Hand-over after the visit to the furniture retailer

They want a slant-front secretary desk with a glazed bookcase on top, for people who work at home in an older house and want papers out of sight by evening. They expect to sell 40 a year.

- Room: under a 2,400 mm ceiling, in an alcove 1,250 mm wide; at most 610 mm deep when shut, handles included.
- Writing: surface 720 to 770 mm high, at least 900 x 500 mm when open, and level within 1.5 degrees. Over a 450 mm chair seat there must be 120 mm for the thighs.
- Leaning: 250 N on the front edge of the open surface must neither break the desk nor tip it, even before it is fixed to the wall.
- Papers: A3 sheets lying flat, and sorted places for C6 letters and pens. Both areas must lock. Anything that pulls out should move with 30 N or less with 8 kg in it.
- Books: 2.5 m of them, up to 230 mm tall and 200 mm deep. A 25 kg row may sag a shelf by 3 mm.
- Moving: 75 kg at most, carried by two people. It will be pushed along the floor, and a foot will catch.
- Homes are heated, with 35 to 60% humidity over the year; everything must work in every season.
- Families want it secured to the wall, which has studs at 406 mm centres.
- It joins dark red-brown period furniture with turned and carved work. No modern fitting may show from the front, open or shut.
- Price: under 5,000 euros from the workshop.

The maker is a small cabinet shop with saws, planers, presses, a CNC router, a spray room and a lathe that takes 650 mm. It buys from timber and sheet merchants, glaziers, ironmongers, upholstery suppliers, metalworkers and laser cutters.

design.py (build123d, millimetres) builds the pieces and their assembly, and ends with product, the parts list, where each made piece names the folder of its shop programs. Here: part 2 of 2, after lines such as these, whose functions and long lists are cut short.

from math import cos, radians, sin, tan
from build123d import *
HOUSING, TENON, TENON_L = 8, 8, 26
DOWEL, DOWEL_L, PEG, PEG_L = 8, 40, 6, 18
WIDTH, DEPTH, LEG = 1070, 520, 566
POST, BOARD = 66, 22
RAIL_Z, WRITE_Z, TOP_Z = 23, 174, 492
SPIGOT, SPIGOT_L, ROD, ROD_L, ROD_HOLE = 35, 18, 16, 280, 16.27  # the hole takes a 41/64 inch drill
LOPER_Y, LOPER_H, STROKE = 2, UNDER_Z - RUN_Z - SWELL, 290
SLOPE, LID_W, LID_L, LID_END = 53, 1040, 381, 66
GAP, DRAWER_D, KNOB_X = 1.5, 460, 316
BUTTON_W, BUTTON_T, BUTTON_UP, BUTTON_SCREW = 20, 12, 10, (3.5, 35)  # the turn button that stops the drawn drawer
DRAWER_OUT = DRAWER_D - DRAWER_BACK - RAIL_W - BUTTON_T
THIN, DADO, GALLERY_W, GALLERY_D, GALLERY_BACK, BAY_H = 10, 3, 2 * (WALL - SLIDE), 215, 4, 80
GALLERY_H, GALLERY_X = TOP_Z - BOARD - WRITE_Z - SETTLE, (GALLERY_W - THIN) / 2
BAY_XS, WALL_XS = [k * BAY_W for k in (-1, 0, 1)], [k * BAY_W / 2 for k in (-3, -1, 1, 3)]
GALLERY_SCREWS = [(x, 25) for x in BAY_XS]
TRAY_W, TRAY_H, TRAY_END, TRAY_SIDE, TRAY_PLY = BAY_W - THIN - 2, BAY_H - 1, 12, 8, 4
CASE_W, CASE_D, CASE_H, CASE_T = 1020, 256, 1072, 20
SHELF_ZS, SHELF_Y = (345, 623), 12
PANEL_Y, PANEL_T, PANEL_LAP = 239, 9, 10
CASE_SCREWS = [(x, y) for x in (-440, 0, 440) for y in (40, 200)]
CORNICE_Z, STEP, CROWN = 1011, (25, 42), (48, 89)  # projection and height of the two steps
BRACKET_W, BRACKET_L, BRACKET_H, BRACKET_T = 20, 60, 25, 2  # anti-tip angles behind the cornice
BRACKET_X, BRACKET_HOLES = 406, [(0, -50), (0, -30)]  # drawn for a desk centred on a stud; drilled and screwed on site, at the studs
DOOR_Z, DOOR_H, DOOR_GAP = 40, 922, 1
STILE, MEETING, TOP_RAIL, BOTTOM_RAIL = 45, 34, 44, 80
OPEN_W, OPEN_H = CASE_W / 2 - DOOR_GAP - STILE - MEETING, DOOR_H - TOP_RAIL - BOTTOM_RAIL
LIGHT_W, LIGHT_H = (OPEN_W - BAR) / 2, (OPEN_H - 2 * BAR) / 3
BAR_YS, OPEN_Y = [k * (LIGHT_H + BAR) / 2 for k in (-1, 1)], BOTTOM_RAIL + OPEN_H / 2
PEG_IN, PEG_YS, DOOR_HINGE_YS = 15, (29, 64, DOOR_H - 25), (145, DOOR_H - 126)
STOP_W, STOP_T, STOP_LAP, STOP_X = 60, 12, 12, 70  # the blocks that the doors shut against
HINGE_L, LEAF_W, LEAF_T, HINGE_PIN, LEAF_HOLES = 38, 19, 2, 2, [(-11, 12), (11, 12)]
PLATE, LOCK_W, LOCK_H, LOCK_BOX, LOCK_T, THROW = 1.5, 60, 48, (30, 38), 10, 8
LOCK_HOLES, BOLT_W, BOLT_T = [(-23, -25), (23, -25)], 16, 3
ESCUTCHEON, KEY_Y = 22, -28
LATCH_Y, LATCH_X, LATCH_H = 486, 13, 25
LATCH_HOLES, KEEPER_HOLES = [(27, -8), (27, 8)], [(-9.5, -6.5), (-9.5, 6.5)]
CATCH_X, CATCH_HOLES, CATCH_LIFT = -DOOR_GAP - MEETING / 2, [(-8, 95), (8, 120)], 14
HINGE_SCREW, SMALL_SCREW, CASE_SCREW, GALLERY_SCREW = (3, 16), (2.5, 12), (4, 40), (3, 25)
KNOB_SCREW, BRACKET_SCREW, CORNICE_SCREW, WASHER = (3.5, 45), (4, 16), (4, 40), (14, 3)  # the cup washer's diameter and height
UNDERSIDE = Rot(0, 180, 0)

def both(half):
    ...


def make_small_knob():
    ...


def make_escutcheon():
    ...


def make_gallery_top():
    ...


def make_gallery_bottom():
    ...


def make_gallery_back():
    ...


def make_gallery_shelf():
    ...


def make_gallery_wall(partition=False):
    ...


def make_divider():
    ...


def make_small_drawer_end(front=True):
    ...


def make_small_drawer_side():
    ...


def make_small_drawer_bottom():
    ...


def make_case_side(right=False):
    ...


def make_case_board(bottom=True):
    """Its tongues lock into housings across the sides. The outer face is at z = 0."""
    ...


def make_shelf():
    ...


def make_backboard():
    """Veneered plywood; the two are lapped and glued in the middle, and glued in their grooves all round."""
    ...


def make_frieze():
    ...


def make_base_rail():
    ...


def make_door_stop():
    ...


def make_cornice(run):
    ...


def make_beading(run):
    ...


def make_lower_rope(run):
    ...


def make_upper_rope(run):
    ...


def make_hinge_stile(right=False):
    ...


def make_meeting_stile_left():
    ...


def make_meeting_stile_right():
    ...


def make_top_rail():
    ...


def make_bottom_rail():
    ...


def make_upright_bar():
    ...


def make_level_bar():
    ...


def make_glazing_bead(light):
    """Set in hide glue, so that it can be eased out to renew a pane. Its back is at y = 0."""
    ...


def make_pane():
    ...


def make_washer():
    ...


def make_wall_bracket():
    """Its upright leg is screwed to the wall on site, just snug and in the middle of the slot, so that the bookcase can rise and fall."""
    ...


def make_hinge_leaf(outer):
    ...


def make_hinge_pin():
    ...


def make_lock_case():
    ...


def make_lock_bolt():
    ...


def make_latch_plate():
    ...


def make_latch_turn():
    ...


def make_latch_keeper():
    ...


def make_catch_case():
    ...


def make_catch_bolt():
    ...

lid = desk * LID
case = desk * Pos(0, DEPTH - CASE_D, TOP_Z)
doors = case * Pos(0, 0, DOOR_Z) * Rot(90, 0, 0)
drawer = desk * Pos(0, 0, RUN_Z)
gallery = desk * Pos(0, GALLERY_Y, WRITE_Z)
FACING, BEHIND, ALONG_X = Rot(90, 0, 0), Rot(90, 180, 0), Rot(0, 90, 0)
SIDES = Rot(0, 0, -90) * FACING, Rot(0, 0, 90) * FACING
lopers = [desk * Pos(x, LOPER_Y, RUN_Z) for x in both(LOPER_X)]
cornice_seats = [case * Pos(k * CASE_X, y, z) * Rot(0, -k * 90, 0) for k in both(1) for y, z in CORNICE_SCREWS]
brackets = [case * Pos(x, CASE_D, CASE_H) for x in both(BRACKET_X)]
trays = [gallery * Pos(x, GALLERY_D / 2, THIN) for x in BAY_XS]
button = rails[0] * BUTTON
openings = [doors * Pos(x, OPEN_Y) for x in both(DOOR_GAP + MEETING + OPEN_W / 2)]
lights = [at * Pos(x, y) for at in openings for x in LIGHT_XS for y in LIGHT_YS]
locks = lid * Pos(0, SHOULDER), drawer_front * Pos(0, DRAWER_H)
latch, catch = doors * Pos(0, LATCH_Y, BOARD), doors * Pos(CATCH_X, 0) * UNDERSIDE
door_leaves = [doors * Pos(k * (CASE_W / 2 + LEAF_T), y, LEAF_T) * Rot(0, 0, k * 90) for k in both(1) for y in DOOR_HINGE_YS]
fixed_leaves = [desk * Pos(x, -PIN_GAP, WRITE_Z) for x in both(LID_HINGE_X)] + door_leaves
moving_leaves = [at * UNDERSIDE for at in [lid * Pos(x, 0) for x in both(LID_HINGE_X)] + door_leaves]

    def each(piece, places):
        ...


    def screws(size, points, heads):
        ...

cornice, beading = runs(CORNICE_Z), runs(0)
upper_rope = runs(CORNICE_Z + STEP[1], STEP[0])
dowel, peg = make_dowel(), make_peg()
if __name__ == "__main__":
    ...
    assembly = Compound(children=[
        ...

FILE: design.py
        *each(make_lock_case(), locks),  # Lock case
        *each(make_lock_bolt(), locks),  # Lock bolt
        *each(make_escutcheon(), [at * Pos(0, KEY_Y, BOARD - PLATE) for at in locks]),  # Escutcheon
        *screws(SMALL_SCREW, LOCK_HOLES, [at * UNDERSIDE for at in locks]),  # Lock screw
        gallery * make_gallery_bottom(),  # Gallery bottom-1
        *each(make_gallery_shelf(), [gallery * Pos(x, 0, THIN + BAY_H) for x in BAY_XS]),  # Gallery shelf
        gallery * Pos(0, 0, GALLERY_H - THIN) * make_gallery_top(),  # Gallery top-1
        *each(make_gallery_wall(), [gallery * Pos(k * GALLERY_X, GALLERY_D / 2, THIN) * Rot(0, 0, 90 + k * 90) for k in both(1)]),  # Gallery end
        *each(make_gallery_wall(True), [gallery * Pos(x, GALLERY_D / 2, THIN) for x in WALL_XS[1:3]]),  # Partition
        *each(make_divider(), [gallery * Pos(x, 0, 2 * THIN + BAY_H) for x in BAY_XS]),  # Divider
        gallery * Pos(0, GALLERY_D) * make_gallery_back(),  # Gallery back-1
        *screws(GALLERY_SCREW, GALLERY_SCREWS, [gallery * Pos(0, 0, THIN)]),  # Gallery screw
        *each(make_small_drawer_end(), [at * Pos(0, TRAY_END - GALLERY_D / 2) * FACING for at in trays]),  # Small drawer front
        *each(make_small_drawer_end(False), [at * Pos(0, GALLERY_D / 2 - TRAY_END) * BEHIND for at in trays]),  # Small drawer back
        *each(make_small_drawer_side(), [at * Pos(x, 0) * turn for at in trays for x, turn in zip(both(TRAY_W / 2 - TRAY_SIDE), SIDES)]),  # Small drawer side
        *each(make_small_drawer_bottom(), [at * Pos(0, 0, 2 * TRAY_PLY) for at in trays]),  # Small drawer bottom
        *each(make_small_knob(), [at * Pos(0, -GALLERY_D / 2, TRAY_H / 2) * FACING for at in trays]),  # Small knob
        case * Pos(-CASE_W / 2, 0) * make_case_side(),  # Left case side-1
        case * Pos(CASE_W / 2, 0) * make_case_side(True),  # Right case side-1
        case * make_case_board(),  # Case bottom-1
        case * Pos(0, 0, CASE_H) * UNDERSIDE * make_case_board(False),  # Case top-1
        *each(make_shelf(), [case * Pos(0, SHELF_Y, z) for z in SHELF_ZS]),  # Shelf
        *each(make_backboard(), [case * Pos(0, PANEL_Y + PANEL_T / 2, CASE_T - HOUSING) * Rot(0, 0, turn) for turn in (0, 180)]),  # Backboard
        case * Pos(0, -BOARD, DOOR_Z + DOOR_H + GAP) * make_frieze(),  # Frieze-1
        case * Pos(0, -BOARD) * make_base_rail(),  # Base rail-1
        *each(make_door_stop(), [case * Pos(x, 0, z) for z in (CASE_T, DOOR_Z + DOOR_H - STOP_LAP) for x in both(STOP_X)]),  # Door stop
        *screws(CASE_SCREW, CASE_SCREWS, [case * Pos(0, 0, CASE_T)]),  # Case screw
        *each(make_wall_bracket(), brackets),  # Wall bracket
        *screws(BRACKET_SCREW, BRACKET_HOLES, [at * Pos(0, 0, BRACKET_T) for at in brackets]),  # Bracket screw
        cornice[0] * make_cornice("front"),  # Front cornice-1
        cornice[1] * make_cornice("left"),  # Left cornice-1
        cornice[2] * make_cornice("right"),  # Right cornice-1
        *each(make_washer(), cornice_seats),  # Cornice washer
        *screws(CORNICE_SCREW, [(0, 0, WASHER[1])], cornice_seats),  # Cornice screw
        cornice[0] * make_lower_rope("front"),  # Front lower rope-1
        cornice[1] * make_lower_rope("left"),  # Left lower rope-1
        cornice[2] * make_lower_rope("right"),  # Right lower rope-1
        upper_rope[0] * make_upper_rope("front"),  # Front upper rope-1
        upper_rope[1] * make_upper_rope("left"),  # Left upper rope-1
        upper_rope[2] * make_upper_rope("right"),  # Right upper rope-1
        beading[0] * make_beading("front"),  # Front beading-1
        beading[1] * make_beading("left"),  # Left beading-1
        beading[2] * make_beading("right"),  # Right beading-1
        doors * Pos(STILE - CASE_W / 2, 0) * make_hinge_stile(),  # Left hinge stile-1
        doors * Pos(CASE_W / 2 - STILE, 0) * make_hinge_stile(True),  # Right hinge stile-1
        doors * Pos(-DOOR_GAP - MEETING, 0) * make_meeting_stile_left(),  # Left meeting stile-1
        doors * Pos(DOOR_GAP + MEETING, 0) * make_meeting_stile_right(),  # Right meeting stile-1
        *each(make_top_rail(), [at * Pos(0, OPEN_H / 2) * Rot(0, 0, 180) for at in openings]),  # Top rail
        *each(make_bottom_rail(), [at * Pos(0, -OPEN_H / 2) for at in openings]),  # Bottom rail
        *each(peg, [at * Pos(x, y - OPEN_Y, BOARD - PEG_L) for at in openings for x in both(OPEN_W / 2 + PEG_IN) for y in PEG_YS]),  # Peg
        *each(make_upright_bar(), [at * Rot(0, 0, 90) for at in openings]),  # Upright bar
        *each(make_level_bar(), [at * Pos(0, y) for at in openings for y in BAR_YS]),  # Level bar
        *each(make_pane(), lights),  # Pane
        *each(make_glazing_bead(LIGHT_W), [at * Rot(0, 0, turn) * Pos(0, -LIGHT_H / 2) for at in lights for turn in (0, 180)]),  # Level bead
        *each(make_glazing_bead(LIGHT_H), [at * Rot(0, 0, turn) * Pos(0, -LIGHT_W / 2) for at in lights for turn in (-90, 90)]),  # Upright bead
        *each(make_hinge_leaf(True), fixed_leaves),  # Outer leaf
        *each(make_hinge_leaf(False), moving_leaves),  # Inner leaf
        *each(make_hinge_pin(), [at * Pos(-HINGE_L / 2, 0) * ALONG_X for at in fixed_leaves]),  # Hinge pin
        *screws(HINGE_SCREW, LEAF_HOLES, fixed_leaves + moving_leaves),  # Hinge screw
        latch * make_latch_plate(),  # Latch plate-1
        latch * Pos(LATCH_X, 0) * make_latch_turn(),  # Latch turn-1
        latch * make_latch_keeper(),  # Latch keeper-1
        *screws(SMALL_SCREW, KEEPER_HOLES + LATCH_HOLES, [latch * Pos(0, 0, PLATE)]),  # Latch screw
        catch * make_catch_case(),  # Catch case-1
        catch * make_catch_bolt(),  # Catch bolt-1

        *screws(SMALL_SCREW, CATCH_HOLES, [catch * Pos(0, 0, PLATE)]),  # Catch screw
    ])

    def made(material, finish, *names):
        return {n: {"folder": n.lower().replace(" ", "_"), "material": material, "finish": finish} for n in names}

    def bought(what, finish, material, *names):
        return {n: {"bought": what, "finish": finish, "material": material} for n in names}

    def wood_screws(size, *names):  # slotted
        return {n: {"bought": "WOOD {}x{}".format(*size), "finish": "brass"} for n in names}

    def pair(*names):
        return [f"{hand} {n}" for n in names for hand in ("Left", "Right")]

    def copies(name, first, last):
        return [f"{name}-{k}" for k in range(first, last + 1)]

    def glued(host, *others):
        return [[other, host, "glue"] for other in others]

    def put(names, way, travel):
        return {"put": [names] if isinstance(names, str) else names, "from": list(way), "travel": travel}

    def group(name, *steps):
        return {"group": name, "steps": list(steps)}

    def first(name):
        return {"put": [name]}

    LEFT, RIGHT, FRONT, BACK, UP, DOWN = (-1, 0, 0), (1, 0, 0), (0, -1, 0), (0, 1, 0), (0, 0, 1), (0, 0, -1)
    OFF_LID, IN_LID = tuple(Plane(lid).z_dir), tuple(-Plane(lid).z_dir)
    HANDS = (0, "Left", LEFT, RIGHT), (1, "Right", RIGHT, LEFT)
    RUNS = [f"{run} {n}" for n in ("cornice", "lower rope", "upper rope", "beading") for run in ("Front", "Left", "Right")]
    STAINED = "#823a12 cherry"
    WALLS = ["Gallery end-1", "Partition-1", "Partition-2", "Gallery end-2"]

    bodies = {
        "frame": [],
        "lid": ["Lid panel-1", "Left lid end-1", "Right lid end-1", *copies("Peg", 1, 6), "Lock case-1", "Escutcheon-1",
                *copies("Lock screw", 1, 2), *copies("Inner leaf", 1, 2), *copies("Hinge screw", 13, 16)],
        "lid bolt": ["Lock bolt-1"],
        "drawer": ["Drawer front-1", "Drawer back-1", *copies("Drawer side", 1, 2), "Drawer bottom-1", *copies("Drawer knob", 1, 2),
                   "Lock case-2", "Escutcheon-2", *copies("Lock screw", 3, 4)],
        "drawer bolt": ["Lock bolt-2"], "button": ["Turn button-1"], "latch": ["Latch turn-1"], "catch": ["Catch bolt-1"]}
    joins = [
        *glued("Drawer front-1", *copies("Drawer side", 1, 2), *copies("Drawer knob", 1, 2), "Escutcheon-2"),
        *glued("Drawer back-1", *copies("Drawer side", 1, 2)), *glued("Lid panel-1", "Escutcheon-1"),
        *glued("Drawer bottom-1", "Drawer front-1", "Drawer back-1", *copies("Drawer side", 1, 2)),
        *glued("Back rail-1", *copies("Drawer stop", 1, 2)),
        *glued("Gallery bottom-1", *WALLS), *glued("Gallery top-1", *WALLS, *copies("Divider", 1, 3)),
        *glued("Gallery back-1", "Gallery bottom-1", "Gallery top-1", *WALLS), *glued("Backboard-1", "Backboard-2"),
        *glued("Case top-1", "Frieze-1"), *glued("Case bottom-1", "Base rail-1"), *glued("Desk top-1", "Front beading-1"),
        *glued("Frieze-1", "Front cornice-1", *copies("Door stop", 3, 4)), *glued("Base rail-1", *copies("Door stop", 1, 2)),
        *[j for run in ("Front", "Left", "Right") for j in glued(f"{run} cornice-1", f"{run} lower rope-1", f"{run} upper rope-1")],
        *[[f"Hinge pin-{k}", f"Outer leaf-{k}", "press"] for k in range(1, 7)]]  # as sold, the pins have heads and are a push fit
    ends, lopers_in, lid_ends, doors_on, trays_in, joints, stops = [], [], [], [], [], [], []

    for k, hand, out, inward in HANDS:
        front, rear, side, end = (f"{hand} {n}-1" for n in ("front post", "rear post", "desk side", "lid end"))
        dowels, n, loper = copies("Dowel", 7 * k + 1, 7 * k + 7), k + 1, f"{hand.lower()} loper"
        turned, rods = copies("Leg", 2 * k + 1, 2 * k + 2), copies("Leg rod", 2 * k + 1, 2 * k + 2)
        pegs = copies("Post peg", 3 * k + 1, 3 * k + 3)
        bodies[loper] = [f"Loper-{n}", f"Felt-{n}", f"Loper knob-{n}", f"Knob screw-{n}", f"Loper stop-{n}"]
        joins += [  # a side is glued to a post on its 74 mm tenon only
            *glued(front, turned[0], rods[0], side, pegs[0], *dowels[:2], *dowels[4:6]), *glued(rear, turned[1], rods[1], side, *pegs[1:], *dowels[2:4]),
            *glued(turned[0], rods[0]), *glued(turned[1], rods[1]), *glued(side, *pegs[:2], dowels[6], f"{hand} beading-1"),
            *glued("Front rail-1", front, *dowels[:2], f"Upright-{n}", f"Runner-{n}"), *glued("Back rail-1", rear, *dowels[2:4], f"Runner-{n}"),
            *glued("Writing board-1", *dowels[4:6], f"Upright-{n}"), *glued("Desk top-1", dowels[6]), *glued(rear, "Desk back-1"),
            *glued(f"Runner-{n}", *copies("Guide", 2 * k + 1, 2 * k + 2)), *glued(f"Loper-{n}", f"Felt-{n}"), [f"Loper stop-{n}", f"Loper-{n}", "press"],
            *glued(end, *copies("Peg", 3 * k + 1, 3 * k + 3)), *glued("Lid panel-1", f"Peg-{3 * k + 2}"),
            *glued(f"{hand} case side-1", "Case bottom-1", "Case top-1", "Shelf-1", "Shelf-2", f"Backboard-{n}"),
            *glued(f"Backboard-{n}", "Case bottom-1", "Case top-1"),
            *glued("Front cornice-1", f"{hand} cornice-1"), *glued("Front beading-1", f"{hand} beading-1")]
        ends.append(group(f"{hand} end", first(side), put(front, FRONT, 40), put(rear, BACK, 40), put(pegs, inward, 70),
                          put(rods, DOWN, 160), put(turned, DOWN, 180)))
        lopers_in += [group(loper, first(f"Loper-{n}"), put(f"Felt-{n}", UP, 10), put(f"Loper knob-{n}", FRONT, 20), put(f"Knob screw-{n}", FRONT, 60)),
                      put(f"@{loper}", FRONT, 520), put(f"Loper stop-{n}", inward, 50)]
        lid_ends += [put(end, out, 40), put(copies("Peg", 3 * k + 1, 3 * k + 3), IN_LID, 30)]
        joints.append({"name": loper, "type": "slide", "on": "frame", "moves": loper, "at": list(lopers[k].position), "axis": FRONT, "range": [0, STROKE]})
        stops += [{"joint": loper, "at": 0, "between": [f"Loper-{n}", "Desk back-1"]},
                  {"joint": loper, "at": STROKE, "between": [f"Loper stop-{n}", f"Upright-{n}"]}]

        door, stiles, door_rails = f"{hand.lower()} door", [f"{hand} hinge stile-1", f"{hand} meeting stile-1"], [f"Top rail-{n}", f"Bottom rail-{n}"]
        pegs, levels = copies("Peg", 7 + 6 * k, 12 + 6 * k), copies("Level bar", 2 * k + 1, 2 * k + 2)
        panes = copies("Pane", 6 * k + 1, 6 * k + 6)
        level_beads, upright_beads = (copies(name, 12 * k + 1, 12 * k + 12) for name in ("Level bead", "Upright bead"))
        leaves, leaf_screws = copies("Inner leaf", 3 + 2 * k, 4 + 2 * k), copies("Hinge screw", 17 + 4 * k, 20 + 4 * k)
        fittings = ["Latch plate-1"] if k else ["Latch keeper-1", "Catch case-1", *copies("Catch screw", 1, 2)]
        bodies[door] = [*stiles, *door_rails, *pegs, f"Upright bar-{n}", *levels, *panes, *level_beads, *upright_beads, *leaves, *leaf_screws,
                        *fittings, *copies("Latch screw", 2 * k + 1, 2 * k + 2)]
        across = stiles[::-1] if k else stiles
        rows, columns = [door_rails[1], *levels, door_rails[0]], [across[0], f"Upright bar-{n}", across[1]]
        joins += [*[j for s in stiles for j in glued(s, *door_rails, *levels)], *glued(across[0], *pegs[:3]), *glued(across[1], *pegs[3:]),
                  *glued(f"Upright bar-{n}", *door_rails, *levels)]
        for i, pane in enumerate(panes):  # each is bedded on its lips in clear silicone, and held by four beads
            column, row = divmod(i, 3)
            for far in 0, 1:
                joins += glued(rows[row + far], pane, level_beads[2 * i + far]) + glued(columns[column + far], pane, upright_beads[2 * i + far])
        doors_on.append([
            group(door, first(stiles[0]), put(door_rails, inward, 40), put(stiles[1], inward, 40), put(pegs, FRONT, 30),
                  put(f"Upright bar-{n}", BACK, 30), put(levels, BACK, 30), put(panes, BACK, 20),
                  put(level_beads, BACK, 20), put(upright_beads, BACK, 20), put(leaves, BACK, 10), put(leaf_screws, BACK, 20)),
            put(f"@{door}", FRONT, 60),
            put(copies("Hinge pin", 3 + 2 * k, 4 + 2 * k), UP, 45)])
        joints.append({"name": door, "type": "hinge", "on": "frame", "moves": door, "at": list(door_leaves[2 * k].position), "axis": UP if k else DOWN,
                       "range": [0, 190], "after": {"latch": 90} if k else {"latch": 90, "right door": 90, "catch": CATCH_LIFT}})
        stops += [{"joint": door, "at": 0, "between": [f"Bottom rail-{n}", f"Door stop-{n}"]},
                  {"joint": door, "at": 190, "between": [stiles[0], f"{hand} case side-1"]}]

    for n in 1, 2, 3:
        tray, tray_sides = f"small drawer {n}", copies("Small drawer side", 2 * n - 1, 2 * n)
        front, back, bottom, knob = f"Small drawer front-{n}", f"Small drawer back-{n}", f"Small drawer bottom-{n}", f"Small knob-{n}"
        bodies[tray] = [front, back, bottom, knob, *tray_sides]
        joins += glued(front, *tray_sides, knob) + glued(back, *tray_sides) + glued(f"Gallery shelf-{n}", *WALLS[n - 1:n + 1], f"Divider-{n}")
        trays_in += [group(tray, first(front), put(bottom, BACK, 20), put(back, BACK, 20), put(tray_sides[0], LEFT, 20),
                           put(tray_sides[1], RIGHT, 20), put(knob, FRONT, 20)), put(f"@{tray}", FRONT, 260)]
        joints.append({"name": tray, "type": "slide", "on": "frame", "moves": tray, "at": list(trays[n - 1].position), "axis": FRONT,
                       "range": [0, GALLERY_D], "comes_out": True, "after": {"left loper": STROKE, "right loper": STROKE, "lid": 180 - SLOPE}})
        stops.append({"joint": tray, "at": 0, "between": [back, "Gallery back-1"]})

    # It stands by itself, with its back to a wall; the brackets on its top keep it from being pulled over
    product = {
        "name": "Slant-front secretary with glazed bookcase",
        "yearly": 40,
        "pieces": {
            **made("cherry", STAINED, "Leg", *pair("front post", "rear post", "desk side", "lid end", "case side", "hinge stile", "meeting stile"),
                   "Desk top", "Writing board", "Front rail", "Upright", "Loper", "Loper knob", "Small knob", "Lid panel", "Drawer front", "Drawer knob",
                   "Gallery bottom", "Gallery shelf", "Gallery top", "Gallery end", "Partition", "Divider", "Small drawer front",
                   "Case bottom", "Shelf", "Frieze", "Base rail", "Door stop", *RUNS, "Top rail", "Bottom rail", "Upright bar", "Level bar",
                   "Level bead", "Upright bead"),
            **made("walnut", "walnut", "Peg"),
            **made("maple", "maple", "Back rail", "Runner", "Guide", "Drawer stop", "Turn button", "Drawer side", "Drawer back"),
            **made("pine", "pine", "Small drawer back", "Small drawer side"), **made("pine", STAINED, "Case top"),
            **made("plywood", "#4a2816 cherry", "Desk back", "Gallery back", "Backboard"), **made("plywood", "maple", "Drawer bottom", "Small drawer bottom"),
            **made("brass C260", "brass", "Escutcheon"), **made("felt", "dark green felt", "Felt"),
            **bought("beech dowel pin 8 x 40", "beech", "beech", "Dowel", "Loper stop"),
            **bought("beech dowel pin 8 x 60", "beech", "beech", "Post peg"),
            **bought("float glass 210 x 260 x 3", "clear", "glass", "Pane"),
            **bought("slotted anti-tip angle bracket 60 x 25 x 20 x 2", "zinc steel", "mild steel S235", "Wall bracket"),
            "Leg rod": {"bought": f"ROD M{ROD}x{ROD_L}"},
            **wood_screws(CORNICE_SCREW, "Cornice screw"), **bought("cup washer for 4 mm screws", "brass", "brass", "Cornice washer"),
            **bought("outer leaf of a loose-pin butt hinge 38 x 38", "brass", "brass", "Outer leaf"),
            **bought("inner leaf of a loose-pin butt hinge 38 x 38", "brass", "brass", "Inner leaf"),
            **bought("pin 2 x 38 of a loose-pin butt hinge", "brass", "brass", "Hinge pin"),
            **bought("half-mortise lever lock 60 x 48 with key", "brass", "brass", "Lock case", "Lock bolt"),  # the key, also the lid's pull, is left out with its tag
            **bought("cupboard turn latch 42 x 25", "bronze", "brass", "Latch plate", "Latch turn"),
            **bought("keeper for a cupboard turn latch", "bronze", "brass", "Latch keeper"),
            **bought("surface door bolt 120 x 24 with friction spring", "brass", "brass", "Catch case", "Catch bolt"),
            **wood_screws(HINGE_SCREW, "Hinge screw"), **wood_screws(SMALL_SCREW, "Lock screw", "Latch screw", "Catch screw"),
            **wood_screws(CASE_SCREW, "Case screw"), **wood_screws(GALLERY_SCREW, "Gallery screw"),
            **wood_screws(KNOB_SCREW, "Knob screw"), **wood_screws(BRACKET_SCREW, "Bracket screw"), **wood_screws(BUTTON_SCREW, "Button screw")},
        "bodies": bodies,
        "joins": joins,
        "joints": joints + [
            # The user draws the lopers and shuts the doors before moving the lid; nothing interlocks them
            {"name": "lid", "type": "hinge", "on": "frame", "moves": "lid", "at": list(lid.position), "axis": RIGHT,
             "range": [0, 180.2 - SLOPE], "after": {"left loper": STROKE, "right loper": STROKE}, "holds_by": "hand"},
            {"name": "drawer", "type": "slide", "on": "frame", "moves": "drawer", "at": list(drawer.position), "axis": FRONT,
             "range": [0, DRAWER_OUT]},
            {"name": "button", "type": "hinge", "on": "frame", "moves": "button", "at": list(button.position), "axis": BACK,
             "holds_by": ["Turn button-1", "Front rail-1"]},
            *[{"name": f"{body} lock", "type": "slide", "on": body, "moves": f"{body} bolt", "at": list(at.position), "axis": list(Plane(at).y_dir),
               "range": [0, THROW], "holds_by": [f"Lock bolt-{n}", f"Lock case-{n}"]} for n, body, at in zip((1, 2), ("lid", "drawer"), locks)],
            {"name": "latch", "type": "hinge", "on": "right door", "moves": "latch", "at": list((latch * Pos(LATCH_X, 0)).position), "axis": BACK,
             "range": [0, 90], "holds_by": ["Latch turn-1", "Latch plate-1"]},
            {"name": "catch", "type": "slide", "on": "left door", "moves": "catch", "at": list(catch.position), "axis": UP,
             "range": [0, CATCH_LIFT], "holds_by": ["Catch bolt-1", "Catch case-1"]}],
        "stops": stops + [
            {"joint": "lid", "at": 0, "between": ["Left lid end-1", "Left desk side-1"]},
            {"joint": "lid", "at": 180.2 - SLOPE, "between": ["Left lid end-1", "Felt-1"]},
            {"joint": "drawer", "at": 0, "between": ["Drawer back-1", "Drawer stop-1"]},
            {"joint": "drawer", "at": DRAWER_OUT, "between": ["Drawer back-1", "Turn button-1"]},
            {"joint": "latch", "at": 0, "between": ["Latch turn-1", "Latch keeper-1"]}],
        "order": [
            *ends,
            group("web", first("Front rail-1"), put(copies("Runner", 1, 2), UP, 20), put("Back rail-1", DOWN, 20),
                  put(["Guide-1", "Guide-3", *copies("Drawer stop", 1, 2)], UP, 20), put("Guide-2", LEFT, 20), put("Guide-4", RIGHT, 20),
                  put(copies("Upright", 1, 2), UP, 20), put("Writing board-1", UP, 20),
                  put(copies("Dowel", 1, 6), LEFT, 30), put(copies("Dowel", 8, 13), RIGHT, 30)),
            group("top", first("Desk top-1"), put("Dowel-7", LEFT, 30), put("Dowel-14", RIGHT, 30)),
            first("@Left end"), put("@web", RIGHT, 80), put("Desk back-1", RIGHT, 30), put("@top", RIGHT, 80), put("@Right end", RIGHT, 80),
            *lopers_in,
            group("gallery", first("Gallery bottom-1"), put(WALLS, UP, 20), put(copies("Gallery shelf", 1, 3), BACK, 260),
                  put(copies("Divider", 1, 3), UP, 20), put("Gallery top-1", UP, 20), put("Gallery back-1", BACK, 20)),
            put("@gallery", FRONT, 520), {"put": copies("Gallery screw", 1, 3), "path": [[0, 0, 30], [0, -300, 0]]}, *trays_in,
            group("drawer", first("Drawer front-1"), put(["Lock case-2", "Lock bolt-2"], BACK, 20), put(copies("Lock screw", 3, 4), BACK, 20),
                  put(["Escutcheon-2", *copies("Drawer knob", 1, 2)], FRONT, 30), put("Drawer bottom-1", BACK, 20), put("Drawer back-1", BACK, 20),
                  put("Drawer side-1", LEFT, 30), put("Drawer side-2", RIGHT, 30)),
            put("@drawer", FRONT, 500), put("Turn button-1", DOWN, 40), {"put": ["Button screw-1"], "path": [[0, 40, 0], [0, 0, -30]]},
            put(copies("Outer leaf", 1, 2), UP, 10), put(copies("Hinge screw", 1, 4), UP, 20),
            group("lid", first("Lid panel-1"), *lid_ends, put(["Lock case-1", "Lock bolt-1", *copies("Inner leaf", 1, 2)], IN_LID, 20),
                  put([*copies("Lock screw", 1, 2), *copies("Hinge screw", 13, 16)], IN_LID, 20), put("Escutcheon-1", OFF_LID, 10)),
            put("@lid", OFF_LID, 60), {"put": copies("Hinge pin", 1, 2), "path": [[HINGE_L + 2, 0, 0], [0, -30, -15]]},
            group("bookcase", first("Left case side-1"), put(["Case bottom-1", "Case top-1", "Shelf-1", "Shelf-2"], RIGHT, 20),
                  put("Backboard-1", RIGHT, 1020), put("Backboard-2", RIGHT, 520), put("Right case side-1", RIGHT, 20),
                  put(["Frieze-1", "Base rail-1"], FRONT, 20),
                  *[{"put": copies("Door stop", n, n + 1), "path": [[0, 0, dz], [0, -80, 0]]} for n, dz in ((1, 40), (3, -40))],
                  put("Front cornice-1", FRONT, 20),
                  put("Left cornice-1", LEFT, 60), put("Right cornice-1", RIGHT, 60),
                  *[{"put": copies(name, 2 * k + 1, 2 * k + 2), "path": [[60 * inward[0], 0, 0], [0, 0, -150], [0, -300, 0]]}
                    for k, _, _, inward in HANDS for name in ("Cornice washer", "Cornice screw")],
                  *[put([f"{run} lower rope-1", f"{run} upper rope-1"], way, 30) for run, way in (("Front", FRONT), ("Left", LEFT), ("Right", RIGHT))],
                  put(copies("Outer leaf", 3, 6), FRONT, 10), put(copies("Hinge screw", 5, 12), FRONT, 20)),
            put("@bookcase", UP, 40), {"put": copies("Case screw", 1, 6), "path": [[0, 0, 70], [0, -300, 0]]},
            put("Front beading-1", UP, 20), put("Left beading-1", LEFT, 30), put("Right beading-1", RIGHT, 30),
            *doors_on[0],
            # The bolt is screwed on with the door swung open
            *[{"put": names, "path": [[0, 20, 0], [150, 0, 40], [0, -100, 0]]} for names in (["Catch case-1", "Catch bolt-1"], copies("Catch screw", 1, 2))],
            *doors_on[1], put(["Latch plate-1", "Latch turn-1"], FRONT, 20), put("Latch keeper-1", LEFT, 20), put(copies("Latch screw", 1, 4), FRONT, 20),
            # On site, at the studs
            put(copies("Wall bracket", 1, 2), UP, 40), put(copies("Bracket screw", 1, 4), UP, 40)],
        "show": [{"move": {"drawer": 300, "latch": 90}, "seconds": 1},
                 {"move": {"drawer": 0, "left loper": STROKE, "right loper": STROKE}, "seconds": 1},
                 {"move": {"lid": 180 - SLOPE}, "seconds": 2},
                 {"move": {"small drawer 2": 130, "right door": 105}, "seconds": 1.5},
                 {"move": {"catch": CATCH_LIFT}, "seconds": 0.5},
                 {"move": {"left door": 105}, "seconds": 1.5}],
        "carries": [*[{"on": [name], "newtons": 250} for name in ("Case bottom-1", "Shelf-1", "Shelf-2", "Writing board-1")],
                    {"on": ["Drawer bottom-1"], "newtons": 80}],
        "spec": {"size": [CASE_W + 2 * CROWN[0], None, LEG + TOP_Z + CORNICE_Z + CROWN[1]], "loads": [{"joint": "lid", "newtons": 250}]}}
